Small sushi counters and takeaway kitchens need more rice balls than one cook can shape by hand, and steady ones. They need a compact countertop machine that loosens cooked sushi rice, portions it and presses it into oval balls. The balls wait at the front for a cook to pick up and top. A specialist maker sells it through dealers, who also repair it with ordinary tools. Rice is warm, sticky and vinegared; kitchens are wet, and everything that touches rice is washed daily by the staff.

The machine takes the maker's existing lidded storage hopper on top. Full, that weighs 10 kg. Its outlet fits an opening 202 × 184 mm. It sits on two 6.4 mm pegs, 184 mm apart and 16.5 mm behind the opening. A magnet in its lid serves an interlock.

| Need | Target or limit |
|---|---|
| Output | at least 3,000 balls an hour |
| Ball | 16 to 22 g, adjustable; at most 65 × 30 mm in plan |
| Weight spread | ±1.5 g |
| Balls waiting | at least 4 |
| Pick-up height | at most 140 mm above the counter |
| Size without storage hopper and cord | 550 deep, 340 wide, 550 mm high |
| Mass without storage hopper | 25 kg |
| Supply | 100 V AC, 190 W |
| Cleaning | rice-touching parts come off without tools |
| Guarding | ISO 13857; opening any guard stops all drives |
| Volume | 1,000 a year |
| Cost | ¥250,000 to build, for a shelf price near ¥900,000 |

## Design

**1. What the numbers ask**

3,000 balls an hour is 1.2 s a ball. I plan for 0.95 s: 0.30 s to bring up the next pocket while rice is fed, then 0.65 s to cut and press. A 22 g ball loads nothing. The real loads are packed rice on the agitators, the press force, and 10 kg of hopper on the deck.

**2. A turntable carries the balls**

A belt of pockets would also fit the depth, but its hinges would hold rice. A one-piece table, 250 mm across its top and 260 mm at its foot, with ten loose moulds, washes in a sink. Filling and pressing are neighbouring stations, 58 mm apart. Five stations stand open at the front. The table's top is at 121 mm, which leaves room for its drive below and a vertical rice path above.

**3. Rice falls from behind**

The supply hopper sits behind the rice path, and its floor slopes at 37.5°. Two agitators of 42 mm radius stand 88 mm apart, so their tines clear by about 4 mm. The spout feeds two pairs of ribbed rollers.

**4. Portion by counted angle**

The lower rollers are waisted and draw an oval strand of about 730 mm². A turn of 75° gives 31 mm, or 23 cm³: 18 g at 0.8 g/cm³. Changing the angle changes the weight; changing the speed ratio of the two pairs changes the firmness. Two comb blades, each moving 26 mm, part the strand. Shut, the roots of their teeth are 1.5 mm past the middle.

**5. Springs press, the motor only lifts**

A crank that pressed directly would be simpler. But 1.2 N m on a 13 mm throw, 10° before dead centre, gives 1.2 / (0.013 × 0.174) = 530 N on rice or a finger. So the crank's roller only lifts the slider, and two springs push it down with 49 N at the top and 28 N at the foot.

The mould hangs 57 mm off the rods. In a 40 mm guide it would jam only at a friction above 40 / (2 × 57) = 0.35, so the guide is acetal on stainless rods.

**6. A Geneva locks the table**

A motor driving the table directly would hold it only by its control. A ten-slot Geneva locks it for 216° of each crank turn, and the press moves only then.

**7. The ball leaves the guard before it rises**

A pressed ball's crest is 1.5 mm above the table. Raised first, it would need an opening of more than 21 mm. So the moulds pass under the cover's end wall while low, through an 8 mm slot. A fixed ring cam lifts them 20 mm afterwards.

**8. Torque: needed and given**

- **Agitators:** I allow 9 N m for the pair. 30 W at 100:1, limited to 5.5 N m, gives 10.5 N m through 24:48 teeth, after losses. The tooth force is 5.5 / 0.018 = 306 N. That is about 64 MPa in the idler's teeth, too much for acetal, so these gears are steel. The idler's nearer bearing carries about 440 N.
- **Rollers:** 15 W at 30:1 gives 3 N m above and 2.4 N m below, or about 100 N at the surface of each pair. Rice drag has to be measured.
- **Blades and press:** lifting the press, which weighs 3 N, against its springs takes 42 N × 0.013 = 0.55 N m at mid-stroke. Of 1.2 N m, 0.65 is left, or 25 N to open each blade; while they close, nothing has to be lifted. A brake holding 3 N m at the cranks keeps the press where it is when power is cut.
- **Table:** about 0.01 kg m² × 33 rad/s² = 0.3 N m, which is under 0.15 N m at the index crank. The drive gives 1.5.

**9. Chassis and skins, by cost and mass**

At 1,000 a year a mould pays for shaped covers, but a mould for the big plain rear box costs more than bending it. The housing is therefore 1.2 mm steel. The chassis is 3 mm plate, of steel at the base and its hatch. Gear plate, agitator plate and index bridge are aluminium; on the gear plate alone this saves 430 cm² × 0.304 cm × 5.15 g/cm³ = 0.7 kg. With all the other plates in steel the machine would still weigh 27.8 kg. So the dividing wall, rear frame and both side frames are aluminium too, which saves 2,400 cm² × 0.304 cm × 5.15 g/cm³ = 3.8 kg. They are of soft 5052, which takes their bends, as tight inside as the plate is thick.

**10. Making**

- **Deck, head, base, inner panel, liner (ABS V0), safety cover (ABS):** injection moulded. Open edges lean 3° where the mould halves shut, and inside corners are coved for wiping.
- **Hopper, comb guide, rollers, knob (PP); table, cam, agitators, blades, stopper (acetal); moulds (HDPE):** moulded, with gates off the running faces. The agitators are moulded over their hexagon shafts.
- **Wheels of 64 and 80 teeth:** moulded acetal. One mould makes all five wheels of 64.
- **Chassis plates:** laser-cut and bent, with bearing seats reamed.
- **Roller plates and slider:** milled aluminium, hard-anodised (the program's finishes give only their look) because blades and the crank's roller run on them. A clear polycarbonate disc, 12 × 3 mm, is glued into the rear plate with food-grade silicone, as a window for the rice-level sensor.
- **Shafts:** turned stainless. Roller, crank and joint shafts share one tail, so they share bearings and clips.
- **Steel gears:** hobbed C45. The Geneva is milled and hardened.
- **Bought:** five 24 V gearmotors on one 60 mm flange, bearings, V-rings, sensors, safety switches, 150 W supply, screws.

**11. Leads and wet**

No lead flexes in use. Mains runs up the left and signals up the right, through grommets and clips. A liner walls the hopper bay off from the electrics and drains into the base's closed well. V-rings seal every shaft that enters the rice space. Stop button, lid, hopper and two cover switches form one series chain, which drops two relays in series.

**12. Assembly and service**

1. Base plate: index drive, Geneva, bridge, then the base and table hub.
2. Dividing wall, built aside with inner panel, shafts, wheels and three motors; then stood on the plate.
3. Rear frame with electrics; right frame with agitator gearbox; liner; left frame.
4. Head, deck, housing, press guide.
5. By hand, as after each wash: cam, table, moulds, rear roller plate, blades, rollers, upper mould, front roller plate, cover, hopper, agitators, comb guide, stopper.

Once its screws are out, the housing drops 7 mm and slides off rearwards. A hatch below opens for greasing the Geneva.

**13. Check against the brief**

- **Output:** met by calculation, 3,600 / 0.95 = 3,790 an hour. A 22 g ball needs about 91° of feed at 300°/s, which adds only a few milliseconds.
- **Ball:** plan met, the pocket being under 58 × 26 mm at its mouth. The weight range is to be tested: a 22 g strand is about 38 mm long and the blades stand 32 mm over the table, so its end comes down just as the pocket arrives. Once dropped, it stands about 18 mm over the table, only 1 mm under the raised upper mould.
- **Weight spread:** to be tested.
- **Balls waiting:** met, 5.
- **Pick-up height:** met, 123.5 mm at the raised moulds' rims.
- **Storage hopper:** opening (202 × 184 mm) and pegs (6.4 mm, 184 mm apart, 16.5 mm behind it) are met; the deck under 10 kg is to be tested.
- **Size:** met, 494 × 308 × 497 mm over gland and screw heads.
- **Mass:** not shown yet, only estimated: 27.8 − 3.8 = 24.0 kg, of which the chassis plates are about 6. That is only 4 % under the limit, so the machine has to be weighed before release, and the stiffness of the aluminium wall and frames has to be worked out.
- **Supply:** met by calculation, 5.8 A × 24 V = 139 W, or about 164 W from the mains at 85 % efficiency.
- **Cleaning:** met. One knob, two thumb nuts and two thumb screws free the parts; magnets hold the cover. The rice-level sensor stays in the wall, and rice on its face would have to be wiped off there. So it stands 0.5 mm behind the window in the rear roller plate, which is washed with the plate. The sensor has to be tested through it.
- **Guarding:** the stop chain is met, though hopper and lid have plain reed switches, which a loose magnet could cheat. Both must become coded, with a longer reach than the cover's 3 mm, since the deck alone is that thick. The maker's existing lid must get a coded magnet as well, whose fit has to be checked. The distance is missed at the table slots: an 8 mm slot asks for 20 mm (a wider one for 80 mm, so the slot must be drawn narrower by its tolerances), and the upper mould lies about 10 mm behind the left one. An empty pocket that returns under the right one makes it deeper still, and could draw a fingertip in. The spring-limited force is a second defence at the press only, and a finger probe test is due. The left slot's end wall must move out to 20 mm from the upper mould, with the cam lifting later there; on the right, the cam must keep the returning moulds raised, filling their pockets, until they are 20 mm past the slot. The cam's steeper ramps have to be tested, and 22 g balls, which stand higher, tried in the left slot. The model below still lacks all these changes to the guards, and all must be in before it is released.
- **Volume:** every process can make 1,000 a year, but whether all the moulds pay at that number has to be worked out with the cost.
- **Vinegar and wet:** open. Shafts, table hub and roller-plate posts in the rice space are of 303, which salted vinegar pits sooner than 316; they must change to 316. The cover's posts must stay magnetic, so their 430 has to be tested in salted vinegar. The seals need a splash test.
- **Repair:** screws, nuts and clips need only ordinary tools. Changing the pressed bearings with a dealer's tools has to be tried.
- **Cost:** not costed. Parts, moulds and assembly have to be priced against the ¥250,000. The bent housing, the shared shaft tail, the single mould for five wheels and the common motor flange serve it.
- **Also to be tested:** wear of the moulds' 2 mm keels on the cam.

design.py (build123d, millimetres) builds the pieces and their assembly, and ends with product, the parts list, where each made piece names the folder of its shop programs. Its other words: bodies: what moves as one, the first standing still; joins: how the copies of a body hold; joints: a tree, each at 0 in the pose drawn; lifts_off: kept on by its weight, or free to be pulled out; loops: pins that close a linkage; couples: gears, screws, belts and cables; followers: pushed along until they touch; springs: their two ends; cables: drawn only; order: each copy with the way it comes from, and how far; show: about six seconds of the product at work; along: threaded on before the wire is fixed; pushed: stays until it is moved on; yearly: how many are made in a year; spec: the ratings, loads, sizes and flows of such a product; drives: what moves each axis; tools: tool points with their payload. Part 1 of 4:

FILE: design.py
"""Countertop sushi rice ball former, without its storage hopper and lid.

x runs from the rear to the nose (0 at the seam of housing and front), y across, z up from the counter.
"""
import functools
import math

from build123d import *


# ---------------------------------------------------------------- body
HALF = 150  # half the width
FOOT_H = 20
SKIN, PLATE, WALL = 1.21, 3.04, 3  # housing sheet, chassis plate, moulded wall
DRAFT = math.tan(math.radians(0.6))
SHUT = math.tan(math.radians(3))  # lean of the mouldings' open edges, along which cavity and core shut
COVE = 1.5  # in the mouldings' inside corners
SEAM = 0.7  # half the gap between housing and front
REAR, HOUSING_R, HOUSING_TOP = -210, 14, 471
HOUSING_LIP, HOUSING_LIP_REAR = 18, -192  # flanges under the base plate
SIDE_PLATE, SIDE_PLATE_AT, SIDE_SCREW_PITCH = (138, 151), (-76, 235), 40

DECK_Z = (465, 475, 482, 483.5, 487, 496.5)  # rim's foot, rim, second step, third step, collar, front wall
DECK_RIM = (-212, 118, 153, 540, 16, 16)  # rear, front, half width, bow, rear and front corner
DECK_STEP = (-195, 100, 137, 700, 14, 12)
DECK_SEAT = (-186, 67, 123)
OPENING = (-165, 37, 92)
DECK_MOUTH, DRIP_LIP = (-158, 32.8, 87.6), 474.5  # rear, front and half width of the way for the hopper; the foot of its lip
DECK_TAB = (-152, -112.5, 488)
DECK_PEG, DECK_GUSSET = (-181.5, 92), (40, 493)
DECK_LUG_X, DECK_LUG_Z = (-172, -14), 456

HEAD_FRONT, HEAD_BOW, HEAD_CORNER = 115, 540, 14
HEAD_TOP, HEAD_CAMBER = 471.4, 1.4  # at the seam; the edge falls towards the front, inside the deck's rim
HEAD_WAY = 72  # half the way for the hopper's spout
HEAD_UNDER, CHIN_X, CHIN_SLOPE = 302, 38, 30
GRIP_X, GRIP_Z, GRIP_FLARE, GRIP_DEPTH, GRIP_BLEND = 39.5, (352, 448), (6, 11), 8, 2
FACIA_X, FACIA_HALF, FACIA_Z = 107, 88, (366, 452)
HEAD_SCREWS = [(s * 110, z) for s in (1, -1) for z in (375, 440)]
HEAD_SEAT = 93
PANEL_Z, PANEL_SIZE, PANEL_HOLES, PANEL_X = 410, (92, 72), (82, 62), 96  # operator's board
KEYS = [(y, z) for z in (-16, 2) for y in (-22, 0, 22)]  # from the board's middle
LAMPS = [(9 * k, 22) for k in range(-3, 4)]
STOP_AT, ROCKER_AT, SWITCH_H = (68, 410), (-68, 410), 5
ROCKER = (28, 22.2, 34)  # cut-out and depth of a two-pole breaker switch

STRIP_X, STRIP_TOP = 8.5, 296  # the inner panel's edge between head and base
COVER_REAR, COVER_FRONT, COVER_BOW, COVER_CORNER = 11, 114, 350, 11
COVER_Z, COVER_KNEE = (79, 292, 300.5), 45  # foot, start of the side bevel and top; where the chamfer leaves the top
BROW_HALF, BROW_Z, BROW_OUT = 124, (124, 146, 154), 4.5
COVER_FLANGE = (146.7, 2)  # inside each foot: its edge at the rear, and its thickness
BALL_WINDOW, BALL_WINDOW_X = (59.7, 121.4, 145), (113, 97)  # inner jamb, outer jamb and top; where the two jambs stand
TUNNEL_X, TUNNEL_WALL, TUNNEL_STEP, TUNNEL_GAP = 62, 2, 94, 8  # behind each window: its end, where its inner cheek steps up, and the slot over the table (ISO 13857)
COVER_GROOVES, COVER_GROOVE_Z = (134, 123), (158, 238)

BASE_TOP, BASE_BAND, NOSE, NOSE_BOW, NOSE_CORNER = 78, 29, 269, 400, 98
BASE_GUSSET = 2.2  # front of the gusset inside each end of the skirt
BASE_ROUND, BASE_BLEND = 138, 250  # top outline: round the table, and the arc that leads into it
WELL_R, WELL_FLOOR, WELL_COVE, RECESS_R, RECESS_Z = 117, 60.5, 3, 131, 74.5
BASE_BOSS_R, BASE_BOSS_ANGLES = 108.5, (45, -45, 115, -115)
CAM_R, CAM_PEG, CAM_PEG_R, CAM_PEG_ANGLES, CAM_SLIP = 113.5, (6.2, 4), 105, (75, 180, -75), 1.5  # the ring cam's rim; its pegs, and their travel in its slots
DRAIN_AT, DRAIN_D, DRAIN_END, GUTTER = (-12, 79), 6, 288, (-16, 14)  # the hopper bay's drain; rear end and width of the gutter under it

# ---------------------------------------------------------------- table
TABLE_X, TABLE_TOP, TABLE_R, TABLE_FOOT, TABLE_FLANGE_R = 118, 121, 125, 76, 130
STATIONS, MOULD_R = 10, 94.5
STEP = 360 / STATIONS
MOULD = (54.6, 22.6, 7.5)  # length, width, end radius
MOULD_H, MOULD_SKIRT, MOULD_RIM = 38, 12.5, 2.5
POCKET_LEDGE, POCKET_NOTCH = 77.5, 87  # the ledge that keeps a mould in the lifted table, and the way for the ring cam
POCKET_LEAD = 0.8
KNOB_R, DISH_R, KNOB_SEAT = 48.5, 27, 95
LIFT, CAM_LOW, CAM_TRACK, RAMP_AT, RAMP_HALF = 20, 65.5, 2.9, 98, 36  # the moulds stay low as far as the tunnels
KEEL_R = 1
HUB_FOOT, CROSS_PIN, CROSS_PIN_Z = 78, (4, 20), 83
TABLE_PIN, TABLE_PINS = (5, 8), [(0, 20), (0, -20)]
RAM_PLAY = 0.7  # by which the upper mould is smaller all round

# ---------------------------------------------------------------- chassis
FLOOR = FOOT_H + PLATE
WALL_X, WALL_HALF, WALL_TOP, WALL_NOTCH = -21, 146, 296, (76, 60)
PANEL_FACE = WALL_X + WALL
BOX = 30  # a gearbox, from the outer face of its first plate to the inner face of its second
FLANGE, FLANGE_HOLE = 25, 17
LEAD_IN, SEAT_GRIP, PIN_GRIP = 0.4, 0.01, 0.02  # of the bearing seats; of the dowels' seats
M4_NUT, M5_NUT = 5.4, 6.4  # holes for self-clinching nuts
FRAME_Y, FRAME_REAR, FRAME_TOP = 95, -197, 480.5
REAR_HALF, REAR_TOP = 132, 462
FEET = [(-168, 112), (-168, -112), (190, 100), (190, -100)]
WALL_FOOT_SCREWS = [(WALL_X - FLANGE_HOLE, y) for y in (90, -90, 122, -122)]
REAR_FOOT_SCREWS = [(FRAME_REAR - PLATE + FLANGE_HOLE, y) for y in (0, 80, -80)]
HOUSING_SCREWS = [(x, s * 139) for s in (1, -1) for x in (-165, -65)]
FRAME_FOOT_Y, FRAME_REAR_Z = (112, 138), (392, 438)
LINER, LINER_SLOPE, LINER_SUMP = (-163.2, 38.2, 92.3), 37.5, (-50, -4, 304.5)  # rear, front and half width at the top; floor; the sump from its knee to its weir
LINER_SCREWS, LINER_SEAT, LINER_HOLE = [(WALL_X - FLANGE_HOLE, s * 74) for s in (1, -1)], 310, 23.5  # a driver reaches the screws past the drive joints
HATCH, HATCH_SCREWS = (50, 140, 24, 70), [(43, 47), (147, 47)]
REAR_POSTS = [(s * 100, 350) for s in (1, -1)]
COVER_POSTS, COVER_POST_TIP = [(s * 135, z) for s in (1, -1) for z in (105, 250)], 48
COVER_SWITCHES, COVER_SWITCH_L, COVER_SWITCH_GAP, COVER_SOCKET_X = [(133, 165), (-133, 205)], 75, 1.5, COVER_POST_TIP - 4
LOOM_HOLE = (50, 410)

# ---------------------------------------------------------------- feed, shutter and press
FINE, COARSE = 1, 1.5  # modules
UPPER_TEETH, LOWER_TEETH, PINION_TEETH = 80, 64, 32
UPPER_Z, LOWER_Z, CRANK_Z = 250, 195, 153
UPPER_Y, LOWER_Y = FINE * UPPER_TEETH / 2, FINE * LOWER_TEETH / 2
THROW, PIN_D, DOWEL_D = 13, 6, 4
CRANK_ROLLER, ROLLER_TRACK = (13, 5), (-1.5, 3.5)  # ball bearing 686 on the press crank's pin; front and depth of its track under the slider
ROLLER_X, ROLLER_L, ROLLER_D = 1.1, 46, 54
HEX, UPPER_HEX = 12.7, 14.287  # 1/2 and 9/16 inch bar: the lower rollers fit only their own shafts
WAIST = [(0, 23.7, 2), (12, 24.7, 1.7), (ROLLER_L / 2, 27, 0.8)]  # lower rollers, from their middle: place, radius, height of the ribs
HALF_PINS = (14.5, 2)  # between the halves of a lower roller: radius of their circle, length
ROLLER_PLATE, REAR_PLATE_TOP, FRONT_PLATE_TOP = 7.94, 284, 278.5
PORTION_TOP, PORTION_ROOM = 145, 2.5  # below this the plates stand clear of the portion in its pocket
REAR_PLATE_X, FRONT_PLATE_X = ROLLER_X - 0.3 - ROLLER_PLATE, ROLLER_X + ROLLER_L + 0.3
PLATE_POSTS = [(66, 217), (-66, 217)]
DISC_X = -8  # face of the crank discs
BLADE_REACH, BLADE_SLOT, BLADE_Z, YOKE_H, YOKE_HEEL, YOKE_PLAY = 27, 6.5, (0.3, 3.3), 37, 16, 0.2
BLADE_GROOVE = (3.5, 2, 10.5)  # width, depth, and how far it runs past the middle
BLADE_HORN, HORN_PAD, FRONT_PLATE_HALF = (37, 9), 11.5, 56  # reach and root of the rear tooth; half width of the rear plate where it bears
PRESS_Y, PRESS_ANGLE = -3 * LOWER_Y, 180 + STEP
PRESS_FOOT, PRESS_PINS, PRESS_HALF = 140, (7.5, 19.5), (-123, -77)
SLIDER_Z, SLIDER_FRONT = (CRANK_Z + THROW + CRANK_ROLLER[0] / 2 - ROLLER_TRACK[1], 185), 36
ARM_SCREW, ARM_DOWELS, ARM_Z = (26, -97), [(26, -83), (26, -111)], SLIDER_Z[0] - ROLLER_PLATE
RODS, ROD, GUIDE_Z = [(6, -86), (6, -114)], (8, 120), (217, 257)
SPRING = (12.5, 1.1, GUIDE_Z[0] - SLIDER_Z[1])  # outer diameter, wire, fitted length
GUIDE_SCREWS, GUIDE_DOWELS, GUIDE_FRONT = [(-100, 229), (-100, 251)], [(-84, 240), (-116, 240)], 14
GEAR_L, GEAR_FACE, GEAR_INSET, PINION_L, PINION_FACE = 23.6, 8, 1.2, 20, 9
GATE_PIP, GATE_PIP_D = (16, 0), 3  # a moulded wheel is fed through a pip on its web, clear of the bearings
FEED_POSTS = [(-130, 118), (0, 118), (131, 120), (131, 201), (-112, 272)]
RICE_EYE, PRESS_EYE, EYE_L, EYE_FACE = (0, 274), (-86, 279), 60, ROLLER_X - 0.6  # their barrels reach through the gear plate, so no lead passes the wheels
EYE_WINDOW = (12, 3)  # the clear disc in the rear roller plate that keeps rice off its sensor
BALL_EYE, BALL_EYE_X, BALL_CLIP_Z = (104, 133), -31, 116
MOTOR_SQUARE, MOTOR_PCD, MOTOR_OFFSET, MOTOR_L, MOTOR_PILOT, MOTOR_FLAT, BRAKE_L = 60, 70, 10, 80, 24, 0.5, 24
WHEEL_HUB = [(12.6, 0, GEAR_INSET), (18, GEAR_INSET, GEAR_L - 0.6), (12.6, GEAR_L - 0.6, GEAR_L)]
BROACHED = -0.03  # a steel gear's bore is so much closer, a side, than the plain D-bore

# ---------------------------------------------------------------- agitators and indexer
WHEEL_TEETH, COARSE_PINION_TEETH, INDEX_TEETH = 48, 24, 60
AGITATOR_IDLER = (-102, 342)
TINE_R, TINE_Y, TINE_PITCH, TINES = 42, -41, 25, 5
HOPPER, HOPPER_TOP, HOPPER_BLEND = (-157, 32, 86), 486, 1.8  # rear, front and half width at the top
MAGNET, MAGNET_X, MAGNET_CAP, CAP_BAND = (5, 3), -162.5, (7.4, 4.2), 1.5
LEAN = 5.5  # the hopper lifts out leaning back, so that its spout can reach over the whole length of the rollers
HOPPER_HALF, HOPPER_WALL, SPOUT_HALF, SPOUT_X, SPOUT_Z = 78, 2.5, 39, (1.7, 49.5), 280
SHELF_Y, LEDGE_Z, CRADLE_R, HUB_HOLE = -62, 466, 5.2, 21.5  # the left wall carries the agitators, and the right one lets their hubs through
STOPPER_Y, STOPPER_SCREW = (-81.9, -60), (-76, -68)
COMB_X, COMB_Z, COMB_GROOVE, COMB_PLAY = (14, 25), (345, 482), 3, 0.25
JOURNAL, AGITATOR_COLLAR, AGITATOR_HUB, AGITATOR_END, AGITATOR_SLIDE = (-67.7, -44.5), 68.7, 78.5, 87.5, 14
JOINT_Y, JOINT_SOCKET = 79, (12.9, 9, 13, 11)  # across its flats and their depth; pilot and its depth
AGITATOR_POSTS = [(-150, 385), (-108, 457), (-48, 425), (14, 335), (-62, 309)]
GENEVA, LOCK_R, GENEVA_Z, GENEVA_T, GENEVA_SCREW_R = 100, 22, 35.3, 6, 11
LOCK_BORE, LOCK_CLEAR, LOCK_PLAY, SLOT_PLAY = 24, 0.7, 0.3, 0.6
INDEX_POSTS = [(10, 56), (10, -56), (224, 0), (-125, 38), (-125, -38)]
TABLE_EYE_R, FLAT_EYE = 48, (23, 13.5)  # a flat sensor from its screw to its end, and its height

# ---------------------------------------------------------------- electrics
BOARD_AT, BOARD_SIZE, BOARD_HOLES, BOARD_X = (52, 190), (130, 130), (120, 120), -188
SUPPLY_AT, SUPPLY_SIZE, SUPPLY_HOLES = (-79, 190), (97, 159, 30), 78
GLAND_AT, TERMINAL_AT, EARTH_AT, HOUSING_STUD = (70, 46), (70, 108), (112, 75), (-62, 60)
REEDS, REED_Z, REED_PITCH = [(-174, 7), (-174, -55)], 472, 14  # hopper switch and lid switch, behind the liner
CLIP_HOLE, CLIP_RISE = 4, 3.5  # a push-in clip's hole, and how far it holds its lead off the plate
LOCK_CLIP_Y, TABLE_CLIPS = (17, 38), [(x, 67) for x in (25, -60)]


def polar(origin, radius, angle):
    return origin[0] + radius * math.cos(math.radians(angle)), origin[1] + radius * math.sin(math.radians(angle))


def corners(centre, size):
    return [(centre[0] + a * size[0] / 2, centre[1] + b * size[1] / 2) for a in (-1, 1) for b in (-1, 1)]


ROLLERS = [(UPPER_Y, UPPER_Z), (-UPPER_Y, UPPER_Z), (LOWER_Y, LOWER_Z), (-LOWER_Y, LOWER_Z)]
CRANKS, CRANK_ANGLES = [(LOWER_Y, CRANK_Z), (-LOWER_Y, CRANK_Z), (PRESS_Y, CRANK_Z)], (0, 180, 90)
FEED_MESH = [(ROLLERS[0], UPPER_TEETH, 0), (ROLLERS[3], LOWER_TEETH, 170), (CRANKS[0], LOWER_TEETH, 0)]  # wheel, teeth, way to its pinion
FEED_MOTORS = [polar(at, FINE * (teeth + PINION_TEETH) / 2, way) for at, teeth, way in FEED_MESH]
FEED_MOTOR_TURNS = (0, 180, 0)  # the way in which each motor's body lies off its shaft
WHEEL_GAP, PINION_GAP = COARSE * WHEEL_TEETH, COARSE * (WHEEL_TEETH + COARSE_PINION_TEETH) / 2
AGITATORS = [polar(AGITATOR_IDLER, WHEEL_GAP, way) for way in (90, 15)]
AGITATOR_MESH = 195
AGITATOR_MOTOR = polar(AGITATOR_IDLER, PINION_GAP, AGITATOR_MESH)
TABLE = (TABLE_X, 0)
INDEX = (TABLE_X - GENEVA, 0)
INDEX_IDLER = (INDEX[0] - COARSE * (INDEX_TEETH + WHEEL_TEETH) / 2, 0)
INDEX_MOTOR = (INDEX_IDLER[0] - PINION_GAP, 0)
INDEX_THROW = GENEVA * math.sin(math.radians(STEP / 2))
INDEX_DWELL = 180 + STEP  # the part of the index crank's turn in which its ring locks the table
BASE_BOSSES = [polar(TABLE, BASE_BOSS_R, a) for a in BASE_BOSS_ANGLES]
CAM_PEGS = [polar(TABLE, CAM_PEG_R, a) for a in CAM_PEG_ANGLES]
PAD_H = FACIA_X - WALL - PANEL_X
PRESS_AT = polar(TABLE, MOULD_R, PRESS_ANGLE)
PRESS_PIN_AT = [polar(PRESS_AT, r, PRESS_ANGLE) for r in PRESS_PINS]
TABLE_EYE = polar(polar(TABLE, TABLE_EYE_R, 3 * STEP), 14, 0)
PANEL_SCREWS = corners((0, PANEL_Z), PANEL_HOLES)
SIDE_SCREWS = [(SIDE_PLATE_AT[0] + s * SIDE_SCREW_PITCH / 2, SIDE_PLATE_AT[1]) for s in (-1, 1)]
SENSORS, BIG_SENSORS = [RICE_EYE, PRESS_EYE], [BALL_EYE, *COVER_SWITCHES]
LOCK_EYE = (INDEX[0] - INDEX_THROW - PIN_D / 2 - 1.5 - FLAT_EYE[0], 0)
LOCK_CLIPS, BALL_CLIP = [(LOCK_EYE[0] + 12, y) for y in LOCK_CLIP_Y], (BALL_EYE[0], BALL_CLIP_Z)
REED_SCREWS = [(x, y + s * REED_PITCH / 2) for x, y in REEDS for s in (1, -1)]
WALL_TOP_SCREWS = [(WALL_X - FLANGE_HOLE, s * y) for s in (1, -1) for y in FRAME_FOOT_Y] + LINER_SCREWS
LINER_FOOT = [(LINER_SUMP[1], HEAD_UNDER + 4.5), (CHIN_X - 1, HEAD_UNDER + 4.5), (60, HEAD_UNDER + 4.5 + (61 - CHIN_X) * math.tan(math.radians(CHIN_SLOPE)))]  # ahead of the weir, over the head's chin
LEANED = Pos(0, 0, HOPPER_TOP) * Rot(0, -LEAN, 0) * Pos(0, 0, -HOPPER_TOP)  # the frame of shelf, ledge, cradles, stopper and comb
CRADLES = [tuple((LEANED.inverse() * Pos(x, 0, z)).position)[::2] for x, z in AGITATORS]
HOPPER_MAGNET = Pos(MAGNET_X, 0, HOPPER_TOP - 1.1) * Rot(0, -LEAN, 0)
LOW = (Align.CENTER, Align.CENTER, Align.MIN)


# ---------------------------------------------------------------- planes and sketches
def level(z):
    return Plane.XY.offset(z)


def across(x):
    """Sketches in (y, z), facing the nose."""
    return Plane.YZ.offset(x)


def side(y):
    """Sketches in (x, z), facing -y."""
    return Plane.XZ.offset(-y)


def leaned(z):
    """Sketches across the way in which the hopper lifts out."""
    return Plane(LEANED * Pos(0, 0, z))


def put(plane, at=(0, 0), turn=0, flip=False):
    return Location(plane) * Pos(*at) * Rot(0, 0, turn) * Rot(180 * flip, 0, 0)


def outline(*points):
    """A polygon; a third number rounds that corner."""
    with BuildSketch() as sketch:
        with BuildLine():
            Polyline([p[:2] for p in points], close=True)
        make_face()
        for p in points:
            if len(p) > 2:
                fillet(sketch.vertices().sort_by_distance((p[0], p[1], 0))[0], p[2])
    return sketch.sketch


def pane(x0, x1, y0, y1, r=0):
    return outline(*[(x, y, r) if r else (x, y) for x, y in ((x0, y0), (x1, y0), (x1, y1), (x0, y1))])


def disc(d, at=(0, 0)):
    with BuildSketch() as sketch:
        with Locations(at):
            Circle(d / 2)
    return sketch.sketch


def bow(rear, front, half, radius, rear_r, front_r, grow=0, lean=0):
    """A plan with straight sides, which close in by lean towards a bowed front."""
    rear, front, half, radius = rear - grow, front + grow, half + grow, radius + grow
    tip = half - lean
    x = front - radius + math.sqrt(radius**2 - tip**2)
    with BuildSketch() as sketch:
        with BuildLine():
            Polyline((x, tip), (rear, half), (rear, -half), (x, -tip))
            ThreePointArc((x, -tip), (front, 0), (x, tip))
        make_face()
        fillet(sketch.vertices().sort_by(Axis.X)[2:], front_r + grow)
        if rear_r:
            fillet(sketch.vertices().sort_by(Axis.X)[:2], rear_r + grow)
    return sketch.sketch


def oval(grow=0):
    """A rice ball's plan: four arcs."""
    a, b, r = MOULD[0] / 2 + grow, MOULD[1] / 2 + grow, MOULD[2] + grow
    flank = ((a - r) ** 2 + b * b - r * r) / (2 * (b - r))
    x, y = (a - r) * flank / (flank - r), (flank - b) * r / (flank - r)
    with BuildSketch() as sketch:
        with BuildLine():
            for s in (1, -1):
                ThreePointArc((s * x, -s * y), (s * a, 0), (s * x, s * y))
                ThreePointArc((s * x, s * y), (0, s * b), (-s * x, s * y))
        make_face()
    return sketch.sketch


def d_bore(grow=0, depth=1):
    """The bore for a 10 mm shaft with a flat towards +x."""
    with BuildSketch() as sketch:
        Circle(5.05 + grow)
        with Locations((10.05 - depth + grow, 0)):
            Rectangle(10, 20, mode=Mode.SUBTRACT)
    return sketch.sketch


def hexagon(flats):
    with BuildSketch() as sketch:
        RegularPolygon(flats / 2, 6, major_radius=False)
    return sketch.sketch


# ---------------------------------------------------------------- features, added to the piece that is being built
def prism(plane, sketch, length, mode=Mode.ADD):
    extrude(plane * sketch, length, dir=plane.z_dir, mode=mode)


def taper(planes, *sections, mode=Mode.ADD):
    """A drafted body through (place, sketch) sections; planes is level, across or side."""
    loft([planes(at) * sketch for at, sketch in sections], ruled=True, mode=mode)


def holes(plane, points, d, depth=None):
    with Locations(plane):
        with Locations(*points):
            Hole(d / 2, depth)


def cones(plane, points, d0, d1, length, mode=Mode.ADD):
    with Locations(plane):
        with Locations(*points):
            if d0 == d1:
                Cylinder(d0 / 2, length, align=LOW, mode=mode)
            else:
                Cone(d0 / 2, d1 / 2, length, align=LOW, mode=mode)


def turned(*points, mode=Mode.ADD):
    """Revolves (radius, z) points about z; a third number rounds that corner."""
    revolve(Plane.XZ * outline(*points), Axis.Z, mode=mode)


def flat_edges(part, z):
    return part.edges().filter_by(lambda e: all(abs(v.Z - z) < 0.01 for v in e.vertices()))


def root_edges(part, z):
    """Where walls and bosses stand on the flat faces at z."""
    return [edge for face in part.faces().filter_by(Plane.XY) if abs(face.center().Z - z) < 0.01 for wire in face.inner_wires() for edge in wire.edges()]


# ================================================================ skin
def make_housing():
    inner, foot, edge = HALF - SKIN, FOOT_H - SKIN, FOOT_H + SKIN
    with BuildPart() as housing:
        prism(level(edge), outline((-SEAM, -HALF), (-SEAM, -inner), (REAR + SKIN, -inner, HOUSING_R - SKIN), (REAR + SKIN, inner, HOUSING_R - SKIN), (-SEAM, inner),
                                   (-SEAM, HALF), (REAR, HALF, HOUSING_R), (REAR, -HALF, HOUSING_R)), HOUSING_TOP - edge)
        for s in (1, -1):
            prism(across(HOUSING_LIP_REAR), outline((s * HALF, foot + 3 * SKIN), (s * HALF, foot, 2 * SKIN), (s * (HALF - HOUSING_LIP), foot), (s * (HALF - HOUSING_LIP), FOOT_H), (s * inner, FOOT_H, SKIN), (s * inner, foot + 3 * SKIN)), -SEAM - HOUSING_LIP_REAR)
        holes(level(foot), HOUSING_SCREWS, 4.8, 2)
        holes(side(-HALF), SIDE_SCREWS, M5_NUT, 2)
        holes(across(REAR), [HOUSING_STUD], 4, 2)  # earth stud
        holes(across(REAR), REAR_POSTS, 5.5, 2)
        y, z = GLAND_AT
        prism(across(REAR - 1), outline((y - 15, 0), (y + 15, 0), (y + 15, z + 24, 10), (y - 15, z + 24, 10)), 4, Mode.SUBTRACT)  # cord notch
        with BuildSketch(across(REAR - 1)):  # vents
            with Locations((0, 300)):
                with GridLocations(50, 10, 3, 5):
                    SlotOverall(40, 4)
        extrude(amount=4, mode=Mode.SUBTRACT)
    return housing.part


def make_side_plate():
    with BuildPart() as plate:
        with BuildSketch():
            RectangleRounded(*SIDE_PLATE, 2)
            with GridLocations(SIDE_SCREW_PITCH, 1, 2, 1):
                Circle(2.75, mode=Mode.SUBTRACT)
        extrude(amount=SKIN)
    return plate.part


@functools.cache
def deck_body():
    foot, rim, step, seat, collar, wall = DECK_Z
    x0, x1, half = DECK_SEAT
    rear, front, mouth = OPENING
    with BuildPart() as body:
        taper(level, (foot, bow(*DECK_RIM)), (rim, bow(*DECK_RIM, grow=-0.2)))
        fillet(flat_edges(body, rim), 0.8)
        tab0, tab1, top = DECK_TAB
        for s in (1, -1):  # tabs that locate the storage hopper
            taper(level, *[(z, pane(tab0 + g, tab1 - g, s * (DECK_RIM[2] - 3 + g / 3), s * (DECK_RIM[2] - 0.2 * (z - foot) / (rim - foot)))) for z, g in ((rim - 2, 0), (top, 0.7))])
            prism(side(s * 142.5 + 8.5), outline((tab0 + 0.2, rim - 1), (tab1 - 0.2, rim - 1), (tab1 - 0.5, rim + 6, 5), (tab0 + 0.5, rim + 6, 5)), 17)  # the bolster behind each
        fillet(flat_edges(body, top).filter_by(Axis.Y), 2.5)
        with BuildPart(mode=Mode.PRIVATE) as second:
            taper(level, (rim, bow(*DECK_STEP)), (step, bow(*DECK_STEP, grow=-0.4)))
            fillet(flat_edges(second, step), 0.8)
        add(second.part)
        taper(level, (step, outline((x0, -half, 14), (x1, -half, 5), (x1, half, 5), (x0, half, 14))),
              (seat, outline((x0 + 0.5, 0.5 - half, 13.5), (x1 - 0.5, 0.5 - half, 4.5), (x1 - 0.5, half - 0.5, 4.5), (x0 + 0.5, half - 0.5, 13.5))))
        taper(level, *[(z, outline((15 - 9 * g, -mouth - 3 + g), (15 - 9 * g, -mouth - g), (rear - g, -mouth - g, 4 + g), (rear - g, mouth + g, 4 + g), (15 - 9 * g, mouth + g), (15 - 9 * g, mouth + 3 - g),
                                   (rear - 3 + g, mouth + 3 - g, 7 - g), (rear - 3 + g, -mouth - 3 + g, 7 - g))) for z, g in ((seat, 0), (collar, 0.2))])
        taper(level, (seat, pane(rear - 4, rear + 1, -22, 22)), (collar + 1, pane(rear - 4, rear + 1, -23, 23)), mode=Mode.SUBTRACT)
        taper(level, *[(z, outline((9 + 8 * g, -mouth - 11 + g), (front + 3 - g, -mouth - 11 + g, 16 - g), (front + 3 - g, mouth + 11 - g, 16 - g), (9 + 8 * g, mouth + 11 - g),
                                   (9 + 8 * g, mouth + 8 + g), (front + g, mouth + 8 + g, 13 + g), (front + g, -mouth - 8 - g, 13 + g), (9 + 8 * g, -mouth - 8 - g))) for z, g in ((seat, 0), (wall, 0.25))])
        fillet(flat_edges(body, wall).sort_by(Axis.X)[:2], 2.5)
        y, z = DECK_GUSSET
        for s in (1, -1):
            taper(level, (seat, pane(HOPPER[1] + 1, front + 1, s * y - 1, s * y + 1)), (seat + 3, pane(HOPPER[1] + 1.1, front + 1, s * y - 0.95, s * y + 0.95)), (z, pane(front + 0.1, front + 1, s * y - 0.85, s * y + 0.85)))
        cones(level(seat), [(DECK_PEG[0], s * DECK_PEG[1]) for s in (1, -1)], 6.4, 6.1, 3)
    return body.part


def deck_moulding():
    foot, rim, step, seat, collar, wall = DECK_Z
    (rear, front, mouth), under = DECK_MOUTH, rim - WALL
    with BuildPart() as deck:
        add(deck_body())
        with BuildPart(mode=Mode.SUBTRACT) as room:
            taper(level, (foot, bow(DECK_RIM[0] - 0.8, *DECK_RIM[1:], grow=-2.5)), (under, bow(DECK_RIM[0] - 0.8, *DECK_RIM[1:], grow=-2.65)))
            fillet(flat_edges(room, under), 1.2)
            taper(level, (under, bow(*DECK_STEP, grow=-2.8)), (step - 2.6, bow(*DECK_STEP, grow=-3.2)))
            fillet(flat_edges(room, step - 2.6), COVE)
        taper(level, (step - 2.6, pane(DECK_SEAT[0] + 3, DECK_SEAT[1] - 3, 3 - DECK_SEAT[2], DECK_SEAT[2] - 3, 11)), (FRAME_TOP, pane(DECK_SEAT[0] + 4, DECK_SEAT[1] - 4, 4 - DECK_SEAT[2], DECK_SEAT[2] - 4, 10)), mode=Mode.SUBTRACT)
        # A drip lip hangs all round inside the hopper liner, and a bead of silicone seals the joint behind it
        taper(level, (DRIP_LIP, pane(rear - 1.5, front + 2.4, -mouth - 1.6, mouth + 1.6, 3.6)), (FRAME_TOP + 0.5, pane(rear - 2.3, front + 2.6, -mouth - 1.9, mouth + 1.9, 3.6)))
        taper(level, (DRIP_LIP - 1, pane(rear - 0.15, front + 1, -mouth - 0.15, mouth + 0.15, 2.2)), (seat + 1, pane(rear, front, -mouth, mouth, 2.1)), mode=Mode.SUBTRACT)
        for s in (1, -1):  # lips inside the housing and lugs on the side frames
            taper(level, (foot + 1, pane(-188, -6, s * 146.5, s * 148.2)), (under + 1, pane(-188.2, -5.8, s * 146.3, s * 148.4)))
            taper(level, *[(z, pane(DECK_TAB[0] + 2.9 + g, DECK_TAB[1] - 2.9 - g, s * 130, s * (150.1 - g))) for z, g in ((foot, 0), (rim + 3.3, 0.25))], mode=Mode.SUBTRACT)
            y = FRAME_Y + PLATE
            for x in DECK_LUG_X:
                taper(level, (DECK_LUG_Z - 7, pane(x - 8, x + 8, s * (y + 0.3), s * (y + 2.6), 0.5)), (FRAME_TOP + 1, pane(x - 10, x + 10, s * y, s * (y + 2.9), 0.5)))
        cones(level(FRAME_TOP - 1), [(DECK_PEG[0], s * DECK_PEG[1]) for s in (1, -1)], 3, 2.7, 4.5, Mode.SUBTRACT)  # the pegs are cored
        cones(level(REED_Z + 3), REED_SCREWS, 6.2, 6.5, 6.5)  # bosses for the reed switches
        cones(level(REED_Z + 3), REED_SCREWS, 2.3, 2.3, 7, Mode.SUBTRACT)
    return deck.part


def make_deck():
    moulding = deck_moulding()
    with BuildPart() as deck:
        add(moulding)
        holes(side(0), [(x, DECK_LUG_Z) for x in DECK_LUG_X], 4.5, FRAME_Y + 10)
    return deck.part


@functools.cache
def head_body(inset=0):
    """The head's outer body, or with inset the room inside it."""
    rear, rise = SEAM - inset, math.tan(math.radians(CHIN_SLOPE))
    under, chin = HEAD_UNDER + inset, CHIN_X - inset * 0.27
    lower = [(rear, STRIP_TOP + 0.2 + inset * 0.9), (STRIP_X - inset, STRIP_TOP + 0.3 + inset * 0.9, *[COVE] * (inset > 0)), (STRIP_X - inset, under)]
    with BuildPart() as grip:
        z0, z1 = GRIP_Z
        taper(side, *[(HALF - e - inset / 3, outline((GRIP_X + e * 0.4 - inset, z0 + e * 0.75 - inset, 4 + inset), (125, z0 - GRIP_FLARE[0] * 1.4 + e * 0.75 - inset), (125, z1 + GRIP_FLARE[1] * 1.4 - e * 0.55 + inset), (GRIP_X + e * 0.4 - inset, z1 - e * 0.55 + inset, 4 + inset)))
                      for e in (-2, 26)])
        prism(level(300), bow(0, HEAD_FRONT + 1, HALF - GRIP_DEPTH + 0.4, HEAD_BOW, 0, 20, -inset, 1.1), 200, Mode.SUBTRACT)
        if not inset:  # the floor blends into the three walls
            floor = grip.faces().filter_by(lambda f: f.geom_type != GeomType.BSPLINE and f.normal_at().Y < 0 and f.center().X < HEAD_FRONT - 8)
            fillet(floor.edges().filter_by(lambda e: e.geom_type != GeomType.LINE and e.center().Y > HALF - 25.9), GRIP_BLEND)
    with BuildPart() as body:
        prism(level(290), bow(-10, HEAD_FRONT, HALF, HEAD_BOW, 0, HEAD_CORNER, -inset, 1.1), 200)
        prism(side(160), outline(*lower, (chin, under + 0.4, 12 - inset), (130, under + 0.4 + (130 - chin) * rise), (130, 480), (rear, 480)), 320, Mode.INTERSECT)
        if not inset:
            taper(across, *[(x, outline((-160, z), (0, z + HEAD_CAMBER), (160, z), (160, 490), (-160, 490))) for x, z in ((0, HEAD_TOP), (130, HEAD_TOP - 130 * SHUT))], mode=Mode.SUBTRACT)
        fillet(body.faces().filter_by(lambda f: f.normal_at().Z < -0.8 and f.center().X > 60).edges().filter_by(lambda e: e.center().X > 50 and abs(e.center().Y) < 151), 3.5 - inset)
        skin = body.part.shell()
        add([grip.part, grip.part.mirror(Plane.XZ)], mode=Mode.SUBTRACT)
        rims = body.edges().filter_by(GeomType.BSPLINE).filter_by(lambda e: e.center().Z > z0 - 5 - inset and abs(e.center().Y) > 130 - inset and skin.distance_to(e @ 0.5) < 0.01)
        fillet(rims, COVE if inset else GRIP_BLEND)  # the grips' rims are blended
        z0, z1 = FACIA_Z
        with BuildPart(mode=Mode.SUBTRACT) as facia:
            taper(across, *[(x - inset, pane(-FACIA_HALF - g - inset, FACIA_HALF + g + inset, z0 - g - inset, z1 + g + inset, 6 + g + inset)) for x, g in ((FACIA_X, 0), (FACIA_X + 14, 2))])
            fillet(facia.faces().sort_by(Axis.X)[0].edges(), COVE + inset)
        if inset:
            cones(across(HEAD_SEAT), HEAD_SCREWS, 14, 14.6, 25, Mode.SUBTRACT)
            fillet([edge for wire in body.faces().sort_by(SortBy.AREA).filter_by(lambda f: f.center().X > FACIA_X)[-1].inner_wires() for edge in wire.edges()], COVE)
            cones(across(PANEL_X), PANEL_SCREWS, 6.2, 6.5, 10, Mode.SUBTRACT)
        else:
            cones(across(HEAD_SEAT + WALL), HEAD_SCREWS, 9.4, 10, 25, Mode.SUBTRACT)
    return body.part


def head_way():
    """The way for the hopper's spout."""
    front = SPOUT_X[1]
    mouth = HEAD_WAY + (front + 1) * SHUT
    with BuildPart() as way:
        prism(level(290), outline((-1, -mouth), (front, -HEAD_WAY, 4), (front, HEAD_WAY, 4), (-1, mouth)), 25)
        prism(side(100), outline((-2, STRIP_TOP - 2), (front + 1, HEAD_UNDER), (front + 1, 320), (-2, 320)), 200, Mode.INTERSECT)
    return way.part


def make_head():
    with BuildPart() as head:
        add(head_body())
        add(head_body(WALL), mode=Mode.SUBTRACT)
        add(head_way(), mode=Mode.SUBTRACT)
        holes(across(HEAD_SEAT), HEAD_SCREWS, 4.5, 4)
        cones(across(PANEL_X), PANEL_SCREWS, 2.3, 2.3, 9, Mode.SUBTRACT)
        facia = across(FACIA_X)
        holes(facia, [(y, PANEL_Z + z) for y, z in KEYS], 11.6, 4)
        holes(facia, [(y, PANEL_Z + z) for y, z in LAMPS], 5.2, 4)
        holes(facia, [STOP_AT], 16.2, 4)
        y, z = ROCKER_AT
        prism(across(FACIA_X - 4), pane(y - ROCKER[1] / 2, y + ROCKER[1] / 2, z - ROCKER[0] / 2, z + ROCKER[0] / 2), 5, Mode.SUBTRACT)
    return head.part


@functools.cache
def inner_panel_room():
    with BuildPart() as room:
        taper(across, *[(x, pane(-y, y, BASE_TOP + 3.4 - g, STRIP_TOP - 3.4 + g, 2)) for x, y, g in ((PANEL_FACE, 145.5, 0), (SEAM + 1.5, 145.8, 0.25), (STRIP_X, 147.2, 0.4), (STRIP_X + 1, 147.3, 0.42))])
        fillet(room.faces().sort_by(Axis.X)[0].edges(), COVE)
        taper(across, (PANEL_FACE, pane(-84, 84, BASE_TOP - 2, STRIP_TOP + 2)), (STRIP_X + 1, pane(-85, 85, BASE_TOP - 2, STRIP_TOP + 2)))
    return room.part


def make_inner_panel():
    with BuildPart() as panel:
        taper(across, (WALL_X, pane(-148.1, 148.1, BASE_TOP + 0.4, STRIP_TOP - 0.4)), (SEAM, pane(-148.4, 148.4, BASE_TOP + 0.15, STRIP_TOP - 0.15)))
        taper(across, (SEAM, pane(-149.6, 149.6, BASE_TOP + 0.15, STRIP_TOP - 0.15)), (STRIP_X, pane(-149.7, 149.7, BASE_TOP + 0.05, STRIP_TOP - 0.05)))
        add(inner_panel_room(), mode=Mode.SUBTRACT)
        back = across(WALL_X)
        holes(back, ROLLERS + CRANKS, 12.8, 4)
        holes(back, ROLLERS + CRANKS, 26, 1.6)
        holes(back, COVER_POSTS + PLATE_POSTS, 5.5, 4)
        holes(back, GUIDE_SCREWS + GUIDE_DOWELS, 4.5, 4)
        holes(back, SENSORS, 8.6, 4)
        holes(back, BIG_SENSORS, 12.6, 4)
    return panel.part


def cover_plan(inset=0):
    return bow(-10, COVER_FRONT, HALF, COVER_BOW, 0, COVER_CORNER, -inset, 1.1)


def brow(out, inset=0):
    return bow(60, COVER_FRONT + out, BROW_HALF + 0.4, COVER_BOW, 0, 3.5, -inset, 0.5)


@functools.cache
def cover_body(inset=0):
    """The safety cover's outer body, or with inset the room inside it."""
    foot, bevel, top = COVER_Z
    rear, knee = COVER_REAR - inset, COVER_KNEE - inset * 0.41

    def crown(g):
        edge = [(HALF + 5, 60), (HALF + 5, bevel - 5.5 - g - inset * 1.41), (HALF - 15, bevel + 14.5 - g - inset * 1.41)]
        return outline(*edge, *[(-y, z) for y, z in edge[::-1]])

    with BuildPart() as body:
        prism(level(60), cover_plan(inset), 250)
        prism(side(160), outline((rear, foot - 2 * inset), (130, foot + 1.2 - 2 * inset), (130, top - inset - (130 - knee)), (knee, top - 0.4 - inset, 8 - inset), (rear, top - inset)), 320, Mode.INTERSECT)
        taper(across, (0, crown(0)), (130, crown(1.8)), mode=Mode.INTERSECT)
        chamfer_face = body.faces().filter_by(GeomType.PLANE).filter_by(lambda f: f.normal_at().X > 0.6 and f.normal_at().Z > 0.6)[0]
        if not inset:
            fillet(body.edges().filter_by(lambda e: abs(e.center().Y) > 135 and e.center().Z > bevel - 25 and e.center().X > rear + 1) + chamfer_face.edges().filter_by(lambda e: e.center().Z < bevel - 6), 3)
        elif inset == WALL:
            fillet(chamfer_face.edges().filter_by(lambda e: e.center().Z < bevel - 6), COVE)
        taper(level, (BROW_Z[0] - 4, brow(BROW_OUT, inset)), (BROW_Z[1] - inset * 0.4, brow(BROW_OUT, inset)), (BROW_Z[2] + 2 - inset * 0.4, brow(-1.5, inset)))
        z0, z1 = COVER_GROOVE_Z
        for s in (1, -1):
            if inset:
                taper(across, (80.5, pane(s * 117.5, s * 139.5, z0 - 3, z1 + 3, 3)), (100, pane(s * 117, s * 140, z0 - 3.5, z1 + 3.5, 3.5)), mode=Mode.SUBTRACT)
                fillet(body.edges(Select.NEW).filter_by(lambda e: e.center().X > 80.6), 1)
                edge, thickness = COVER_FLANGE
                taper(across, *[(COVER_REAR + x, pane(s * (edge - x * SHUT), s * HALF, 60, foot + thickness + x * DRAFT)) for x in (-5, 80)], mode=Mode.SUBTRACT)
            else:
                for y, x in zip(COVER_GROOVES, (83, 85)):
                    taper(across, (x, pane(s * (y - 3.5), s * (y + 3.5), z0, z1, 1)), (100, pane(s * (y - 3.8), s * (y + 3.8), z0 - 0.3, z1 + 0.3, 1.3)), mode=Mode.SUBTRACT)
    return body.part


def tunnel_section(s, x, floor, wall=0):
    """The tunnel on side s narrows from its window to its end."""
    (y0, y1, top), (x0, x1) = BALL_WINDOW, BALL_WINDOW_X
    inner, outer, roof = s * (y0 + (x0 - x) * SHUT - wall), s * (y1 - (x1 - x) * SHUT + wall), top - (x1 - x) * DRAFT + wall
    return x, outline((inner, floor), (outer, floor), (outer, roof, 5 + wall), (inner, roof, 5 + wall))


def ball_window(s):
    """The window for the balls on side s, and the room in the tunnel behind it."""
    with BuildPart() as room:
        taper(across, *[tunnel_section(s, x, TABLE_TOP - x * SHUT) for x in (TUNNEL_X + TUNNEL_WALL, 125)])
        fillet(room.faces().sort_by(Axis.X)[0].edges().sort_by(Axis.Z)[1:], 1)
    return room.part


def ball_tunnel(s):
    y1, foot, slot = BALL_WINDOW[1], BROW_Z[0] + 1, TABLE_TOP + TUNNEL_GAP
    with BuildPart() as tunnel:
        taper(across, *[tunnel_section(s, x, foot - d, TUNNEL_WALL) for x, d in ((TUNNEL_X, 0), (125, 0.7))])
        taper(across, *[(x, outline((s * 50, 110), (s * (y1 - 7 + g), 110), (s * (y1 - 7 + g), slot + g, 2), (s * 50, slot + g))) for x, g in ((TUNNEL_X - 1, 0), (TUNNEL_STEP, -0.35))], mode=Mode.SUBTRACT)
        if s > 0:  # the ball sensor looks through this notch
            y, z = BALL_EYE
            taper(across, *[(x, pane(y - g, y + g, 110, z + g, 3)) for x, g in ((TUNNEL_X - 1, TUNNEL_GAP / 2), (TUNNEL_X + 4, TUNNEL_GAP / 2 - 0.1))], mode=Mode.SUBTRACT)
    return tunnel.part


def cover_way():
    """The way for the hopper's spout."""
    with BuildPart() as way:
        taper(across, *[(x, outline((-45 - g, 285), (45 + g, 285), (64 + g + rise * 19 / 17, 302 + rise), (-64 - g - rise * 19 / 17, 302 + rise))) for x, g, rise in ((0, 4.2, 3), (SPOUT_X[1] + 1.5, 0, 0))])
    return way.part


def make_safety_cover():
    sockets = COVER_POSTS + COVER_SWITCHES
    with BuildPart() as cover:
        add(cover_body())
        add(cover_body(WALL), mode=Mode.SUBTRACT)
        add(cover_way(), mode=Mode.SUBTRACT)
        with BuildPart(mode=Mode.PRIVATE) as bosses:  # sockets for the posts with their magnets and for the switches' actuators
            cones(across(COVER_SOCKET_X), sockets, 12.2, 13.2, 50)
            add([ball_tunnel(s) for s in (1, -1)])
            half, foot = BALL_WINDOW[0] - 0.5, BROW_Z[0] + 1  # a shelf between the tunnels shuts the way in through the knob's dish
            taper(across, *[(x, pane(-half, half, foot - g, foot + TUNNEL_WALL + g)) for x, g in ((TUNNEL_STEP + 1, 0), (125, 0.35))])
            add(cover_body(WALL / 2), mode=Mode.INTERSECT)
        add(bosses.part)
        add([ball_window(s) for s in (1, -1)], mode=Mode.SUBTRACT)
        fillet(cover.edges().filter_by(lambda e: e.center().X > TUNNEL_STEP + 5 and abs(e.center().Y) < half and abs(e.center().Z - foot - TUNNEL_WALL) < 0.4), 1)
        taper(across, *[(x, outline((-128 - g, 60), (128 + g, 60), (128 + g, BROW_Z[0] + g, 2), (-128 - g, BROW_Z[0] + g, 2))) for x, g in ((60, 0.7), (125, 0))], mode=Mode.SUBTRACT)  # room for the table
        cones(across(COVER_SOCKET_X), COVER_POSTS, 8.6, 8.15, 4, Mode.SUBTRACT)
        cones(across(COVER_POST_TIP), COVER_POSTS, 8.15, 8.08, 3, Mode.SUBTRACT)
        cones(across(COVER_SOCKET_X), COVER_SWITCHES, 8.22, 8.08, 7, Mode.SUBTRACT)
        cones(across(COVER_POST_TIP + 3), COVER_POSTS, 7.2, 6.5, 31.5, Mode.SUBTRACT)
        cones(across(COVER_POST_TIP + 3), COVER_SWITCHES, 7.2, 6.5, 29.5, Mode.SUBTRACT)
    return cover.part


def base_outline(top, inset):
    """The plan of the base's top or foot: straight sides, and one fair curve round the nose."""
    half = HALF - inset - 0.7 * top
    blend, nose = BASE_BLEND - inset, BASE_ROUND - inset
    start = TABLE_X - math.sqrt((blend - nose) ** 2 - (blend - half) ** 2)
    if top:
        meet = math.degrees(math.atan2(half - blend, TABLE_X - start))
        with BuildLine() as path:
            RadiusArc((start, -half), polar(TABLE, nose, meet), -blend)
            ThreePointArc(polar(TABLE, nose, meet), (TABLE_X + nose, 0), polar(TABLE, nose, -meet))
            RadiusArc(polar(TABLE, nose, -meet), (start, half), -blend)
        edges = path.edges()
    else:
        edges = bow(start, NOSE, HALF, NOSE_BOW, 0, NOSE_CORNER, -inset).edges().filter_by(lambda e: e.center().X > start + 10)
    wire = Wire(edges)
    points = [wire @ (k / 24) for k in range(25)]
    points = points if points[0].Y < 0 else points[::-1]
    points[0], points[-1] = Vector(start, -half), Vector(start, half)
    rear = WALL_X + 0.2 - 2 * inset
    with BuildSketch() as sketch:
        with BuildLine():
            add(Edge.make_spline(points, [Vector(s * wire.length / 24, 0) for s in (1, -1)], parameters=list(range(25)), scale=False))
            Polyline((start, half), (rear, half), (rear, -half), (start, -half))
        make_face()
    return sketch.sketch

@functools.cache
def base_body(inset=0):
    """The base's outer body, or with inset the room under it."""
    with BuildPart() as body:
        taper(level, (FOOT_H - inset, base_outline(False, inset - 0.15)), (BASE_BAND - inset * 0.3, base_outline(False, inset)), (BASE_TOP - inset, base_outline(True, inset)))
        fillet(flat_edges(body, BASE_TOP - inset).filter_by(lambda e: e.center().X > 0), 1 if inset else 3)
        middle = [TABLE]
        with BuildPart(mode=Mode.PRIVATE) as well:  # its floor is closed and coved, to be wiped out
            lip, rim, step, bevel = WELL_R + inset + 0.24, RECESS_R + inset, RECESS_Z - inset, 3.6 if inset else 1
            recess = [(lip, step - 1), (lip + 1, step), (rim - bevel, step), (rim, step + bevel), (rim + 0.2, BASE_TOP + 2), (0, BASE_TOP + 2)]
            turned((0, WELL_FLOOR - inset), (WELL_R + inset, WELL_FLOOR - inset, WELL_COVE + inset), *recess)
        add(Pos(*TABLE) * well.part, mode=Mode.SUBTRACT)
        (x, width), y = GUTTER, DRAIN_AT[1]  # it leads the hopper bay's drips into the well
        taper(level, *[(z - inset, pane(x - g, 30, y - width / 2 - g, y + width / 2 + g, 3 + g)) for z, g in ((RECESS_Z, inset), (BASE_TOP + 1, inset + 0.3))], mode=Mode.SUBTRACT)
        cones(level(WELL_FLOOR - inset), middle, 20 - 2 * inset, 19.6 - 2 * inset, 11.5)  # collar round the shaft
        if not inset:  # pegs for the ring cam
            cones(level(WELL_FLOOR), CAM_PEGS, CAM_PEG[0], CAM_PEG[0] - 0.6, CAM_PEG[1])
    return body.part


def gusset_edge(z):
    return HALF - WALL - (z - FOOT_H) * SHUT


def skirt_notches():
    """The base's skirt ends at the housing."""
    with BuildPart() as notches:
        for s in (1, -1):
            taper(level, *[(z, pane(-30, SEAM + g, s * gusset_edge(z), s * 210)) for z, g in ((FOOT_H - 1, -0.3), (BASE_TOP + 1, 0.3))])
    return notches.part


def make_base():
    with BuildPart() as base:
        add(base_body())
        add(base_body(WALL), mode=Mode.SUBTRACT)
        holes(level(WELL_FLOOR + 11.5), [TABLE], 13, 4)
        under = WELL_FLOOR - WALL
        cones(level(under), CAM_PEGS, 2.8, 2.5, CAM_PEG[1] + 1, Mode.SUBTRACT)
        cones(level(FLOOR), BASE_BOSSES, 8.6, 9.3, under - FLOOR)  # they take heat-set inserts, and are screwed from below
        cones(level(FLOOR), BASE_BOSSES, 5, 5, 6, Mode.SUBTRACT)
        cones(level(FLOOR + 6), BASE_BOSSES, 4.9, 4.3, under - FLOOR - 6, Mode.SUBTRACT)
        for s in (1, -1):
            taper(level, *[(z, pane(0, BASE_GUSSET + (z - FOOT_H) * DRAFT, s * gusset_edge(z), s * (HALF - 2))) for z in (FOOT_H, BASE_TOP - 1)])
        add(skirt_notches(), mode=Mode.SUBTRACT)
    return base.part


def stations(radius=MOULD_R):
    return [Rot(0, 0, k * STEP) * Pos(radius, 0, 0) for k in range(STATIONS)]


@functools.cache
def table_room():
    """The hollow under the table, round its pockets and ribs."""
    ceiling = TABLE_TOP - WALL
    with BuildPart() as room:
        turned((0, TABLE_FOOT - 1), (TABLE_R - 2, TABLE_FOOT - 1), (TABLE_R - 2.7, TABLE_TOP - WALL, COVE), (KNOB_R + 3.5, TABLE_TOP - WALL, COVE), (KNOB_R + 3.2, TABLE_TOP - 6, 1), (DISH_R + 8, TABLE_TOP - 6, COVE),
               (DISH_R + 1.5, KNOB_SEAT - WALL), (0, KNOB_SEAT - WALL))
        with BuildPart(mode=Mode.PRIVATE) as pocket:
            taper(level, (TABLE_FOOT, oval(2.5)), (ceiling, oval(2.97)))
            prism(level(ceiling), oval(6), WALL)
            fillet(root_edges(pocket, ceiling), COVE)
            prism(side(20), outline((-5.2, TABLE_FOOT - 1), (4.2, TABLE_FOOT - 1), (3.5, POCKET_NOTCH), (-4.5, POCKET_NOTCH)), 40, Mode.SUBTRACT)
        with BuildPart(mode=Mode.PRIVATE) as rib:
            for x0, x1, z in ((DISH_R, KNOB_R + 2, TABLE_TOP - 6), (KNOB_R + 2, TABLE_R, ceiling)):
                edge = [(0.7, TABLE_TOP - 16), (0.7 + (z - TABLE_TOP + 16) / 64, z, 0.7), (2.5, z), (2.5, TABLE_TOP)]
                prism(across(x0), outline(*edge, *[(-y, *rest) for y, *rest in edge[::-1]]), x1 - x0)
        add([place * pocket.part for place in stations()], mode=Mode.SUBTRACT)
        add([Rot(0, 0, STEP / 2) * place * rib.part for place in stations(0)], mode=Mode.SUBTRACT)
    return room.part


def make_table():
    with BuildPart() as table:
        turned((0, TABLE_FOOT), (TABLE_FLANGE_R, TABLE_FOOT), (TABLE_FLANGE_R - 0.1, TABLE_FOOT + 3, 1.2), (TABLE_R + 0.6, TABLE_FOOT + 3.4, 1), (TABLE_R, TABLE_TOP, 1), (KNOB_R + 0.7, TABLE_TOP), (KNOB_R + 0.4, TABLE_TOP - 3, 0.6),
               (DISH_R + 5.5, TABLE_TOP - 3, 2), (DISH_R - 1, KNOB_SEAT, COVE), (0, KNOB_SEAT))
        add(table_room(), mode=Mode.SUBTRACT)
        with BuildPart(mode=Mode.PRIVATE) as pocket:
            taper(level, (TABLE_FOOT - 1, oval(-1)), (POCKET_LEDGE, oval(-0.95)))
            taper(level, (POCKET_LEDGE, oval(0.22)), (TABLE_TOP - POCKET_LEAD, oval(0.62)), (TABLE_TOP + 0.1, oval(0.72 + POCKET_LEAD)))
            cones(level(TABLE_FOOT + 8), [(TABLE_R + 1.4 - MOULD_R, s * 6.8) for s in (1, -1)], 5.2, 6, 38)
        add([place * pocket.part for place in stations()], mode=Mode.SUBTRACT)
        holes(level(KNOB_SEAT), [(0, 0)], 10.5, WALL)
        holes(level(KNOB_SEAT), TABLE_PINS[:1], TABLE_PIN[0] + 0.15, WALL)  # a hole and a slot for the hub's pins
        with BuildSketch(level(KNOB_SEAT)):
            with Locations(TABLE_PINS[1]):
                SlotCenterToCenter(1.5, TABLE_PIN[0] + 0.15, rotation=90)
        extrude(amount=-WALL, mode=Mode.SUBTRACT)
    return table.part


@functools.cache
def knob_body():
    top = TABLE_TOP - KNOB_SEAT
    with BuildPart() as body:
        turned((0, 0), (KNOB_R + 0.2, 0), (KNOB_R - 0.1, top, 1), (DISH_R, top, 2), (DISH_R - 4, top - 13, 7), (0, top - 13))
        with BuildPart() as bar:
            taper(level, (top - 14, pane(-DISH_R + 2.5, DISH_R - 2.5, -2.9, 2.9)), (top - 2, pane(-DISH_R + 0.4, DISH_R - 0.4, -2.5, 2.5)))
            fillet(flat_edges(bar, top - 2).filter_by(Axis.X), 1.5)
    return body.part


def knob_insert():
    return tube(7, 6, 0, 8)


def make_table_knob():
    top = TABLE_TOP - KNOB_SEAT
    with BuildPart() as knob:
        add(knob_body())
        turned((6.6, -1), (KNOB_R + 1, -1), (KNOB_R + 1, top - 2.8), (DISH_R + 2.2, top - 2.8), (DISH_R - 2, top - 15.6, 9), (6.9, top - 15.6), mode=Mode.SUBTRACT)
        add(knob_insert(), mode=Mode.SUBTRACT)  # moulded in
        cones(level(0), [(0, 0)], 6, 6, 8, Mode.SUBTRACT)
        cones(level(8), [(0, 0)], 6, 5.8, 2, Mode.SUBTRACT)
        for x0, x1 in ((-31, -7), (-2.9, 2.9), (7, 31)):  # the finger bar is cored from below
            taper(level, (9, pane(x0, x1, -1.1, 1.1)), (top - 4.2, pane(x0 + 0.2, x1 - 0.2, -0.9, 0.9)), mode=Mode.SUBTRACT)
        with BuildPart(mode=Mode.PRIVATE) as ring:  # it clamps the table on its hub
            turned((12.1, 0), (13.9, 0), (14.05, top - 15), (11.95, top - 15))
            taper(level, (-1, pane(-20, 20, -1.3, 1.3)), (top - 14, pane(-20, 20, -1.15, 1.15)), mode=Mode.SUBTRACT)
        add(ring.part)
    return knob.part


def make_lower_mould():
    floor = MOULD_H - MOULD_RIM
    with BuildPart() as mould:
        taper(level, (MOULD_SKIRT, oval()), (floor, oval(-0.22)))
        taper(level, (floor, oval(-1.2)), (MOULD_H, oval(-1.6)))
        taper(level, (floor, oval(-4.6)), (MOULD_H, oval(-3)), mode=Mode.SUBTRACT)
        fillet(flat_edges(mould, MOULD_H), 0.6)
        with BuildSketch(level(floor)):
            SlotOverall(31, 2.6)
        extrude(amount=1.5, taper=20)
        taper(level, (MOULD_SKIRT, oval(-1.9)), (floor - 2.2, oval(-2.12)), mode=Mode.SUBTRACT)
        with BuildPart(mode=Mode.PRIVATE) as keel:  # it rides on the ring cam
            prism(across(-27), outline((-KEEL_R, KEEL_R), (KEEL_R, KEEL_R), (KEEL_R + 0.33, floor - 1), (-KEEL_R - 0.33, floor - 1)), 54)
            cones(across(-27), [(0, KEEL_R)], 2 * KEEL_R, 2 * KEEL_R, 54)
            prism(side(5), outline((-7, 0), (7, 0), (26, MOULD_SKIRT + 1), (26.2, floor), (-26.2, floor), (-26, MOULD_SKIRT + 1)), 10, Mode.INTERSECT)
        add(keel.part)
    return mould.part


# ================================================================ chassis
def flange(corner, along, out, length):
    """Section of a flange that is bent off a plate: corner is the outside of the bend, along leads into the plate, out along the flange."""
    def at(a, b, *radius):
        return (corner[0] + a * along[0] + b * out[0], corner[1] + a * along[1] + b * out[1], *radius)
    return outline(at(2 * PLATE + 1, 0), at(0, 0, 2 * PLATE), at(0, length), at(PLATE, length), at(PLATE, PLATE, PLATE), at(2 * PLATE + 1, PLATE))


def seats(plane, points, d, flip=False):
    """Bearing seats, with a lead-in at the face that lies in the plane."""
    with Locations(*[put(plane, at, flip=flip) for at in points]):
        CounterSinkHole((d - SEAT_GRIP) / 2, d / 2 + LEAD_IN, 4, 90)


def motor_screws(shaft, turn):
    middle = polar(shaft, MOTOR_OFFSET, turn)
    return [polar(middle, MOTOR_PCD / 2, a) for a in (45, 135, 225, 315)]


def motor_seat(plane, shaft, turn):
    holes(plane, [shaft], MOTOR_PILOT + 0.2, 2 * PLATE)
    holes(plane, motor_screws(shaft, turn), 4.5, 2 * PLATE)


def make_base_plate():
    with BuildPart() as plate:
        with BuildSketch(level(FOOT_H)):
            add(bow(REAR - 1.5, NOSE, HALF, NOSE_BOW, 16, NOSE_CORNER, -3.8))
            with Locations((-160, 0)):  # air inlet
                with GridLocations(8, 150, 5, 2):
                    SlotOverall(30, 4, rotation=90, mode=Mode.SUBTRACT)
            add(pane(*HATCH, 8), mode=Mode.SUBTRACT)
        extrude(amount=PLATE)
        face = level(FOOT_H)
        seats(level(FLOOR), [TABLE, INDEX, INDEX_IDLER], 19)
        holes(face, INDEX_POSTS, 7.1)
        holes(face, WALL_FOOT_SCREWS + REAR_FOOT_SCREWS + BASE_BOSSES, 4.5)
        holes(face, HOUSING_SCREWS + FEET + HATCH_SCREWS, M4_NUT)
        holes(face, TABLE_CLIPS, CLIP_HOLE)
    return plate.part


def make_service_hatch():
    """The Geneva drive is greased through its opening, and the table sensor comes out with it."""
    x0, x1, y0, y1 = HATCH
    with BuildPart() as hatch:
        prism(level(FOOT_H - PLATE), pane(x0 - 14, x1 + 14, y0 - 4, y1 + 4, 8), PLATE)
        holes(level(FOOT_H), HATCH_SCREWS, 4.5)
        holes(level(FOOT_H), [TABLE_EYE], 3)
    return hatch.part
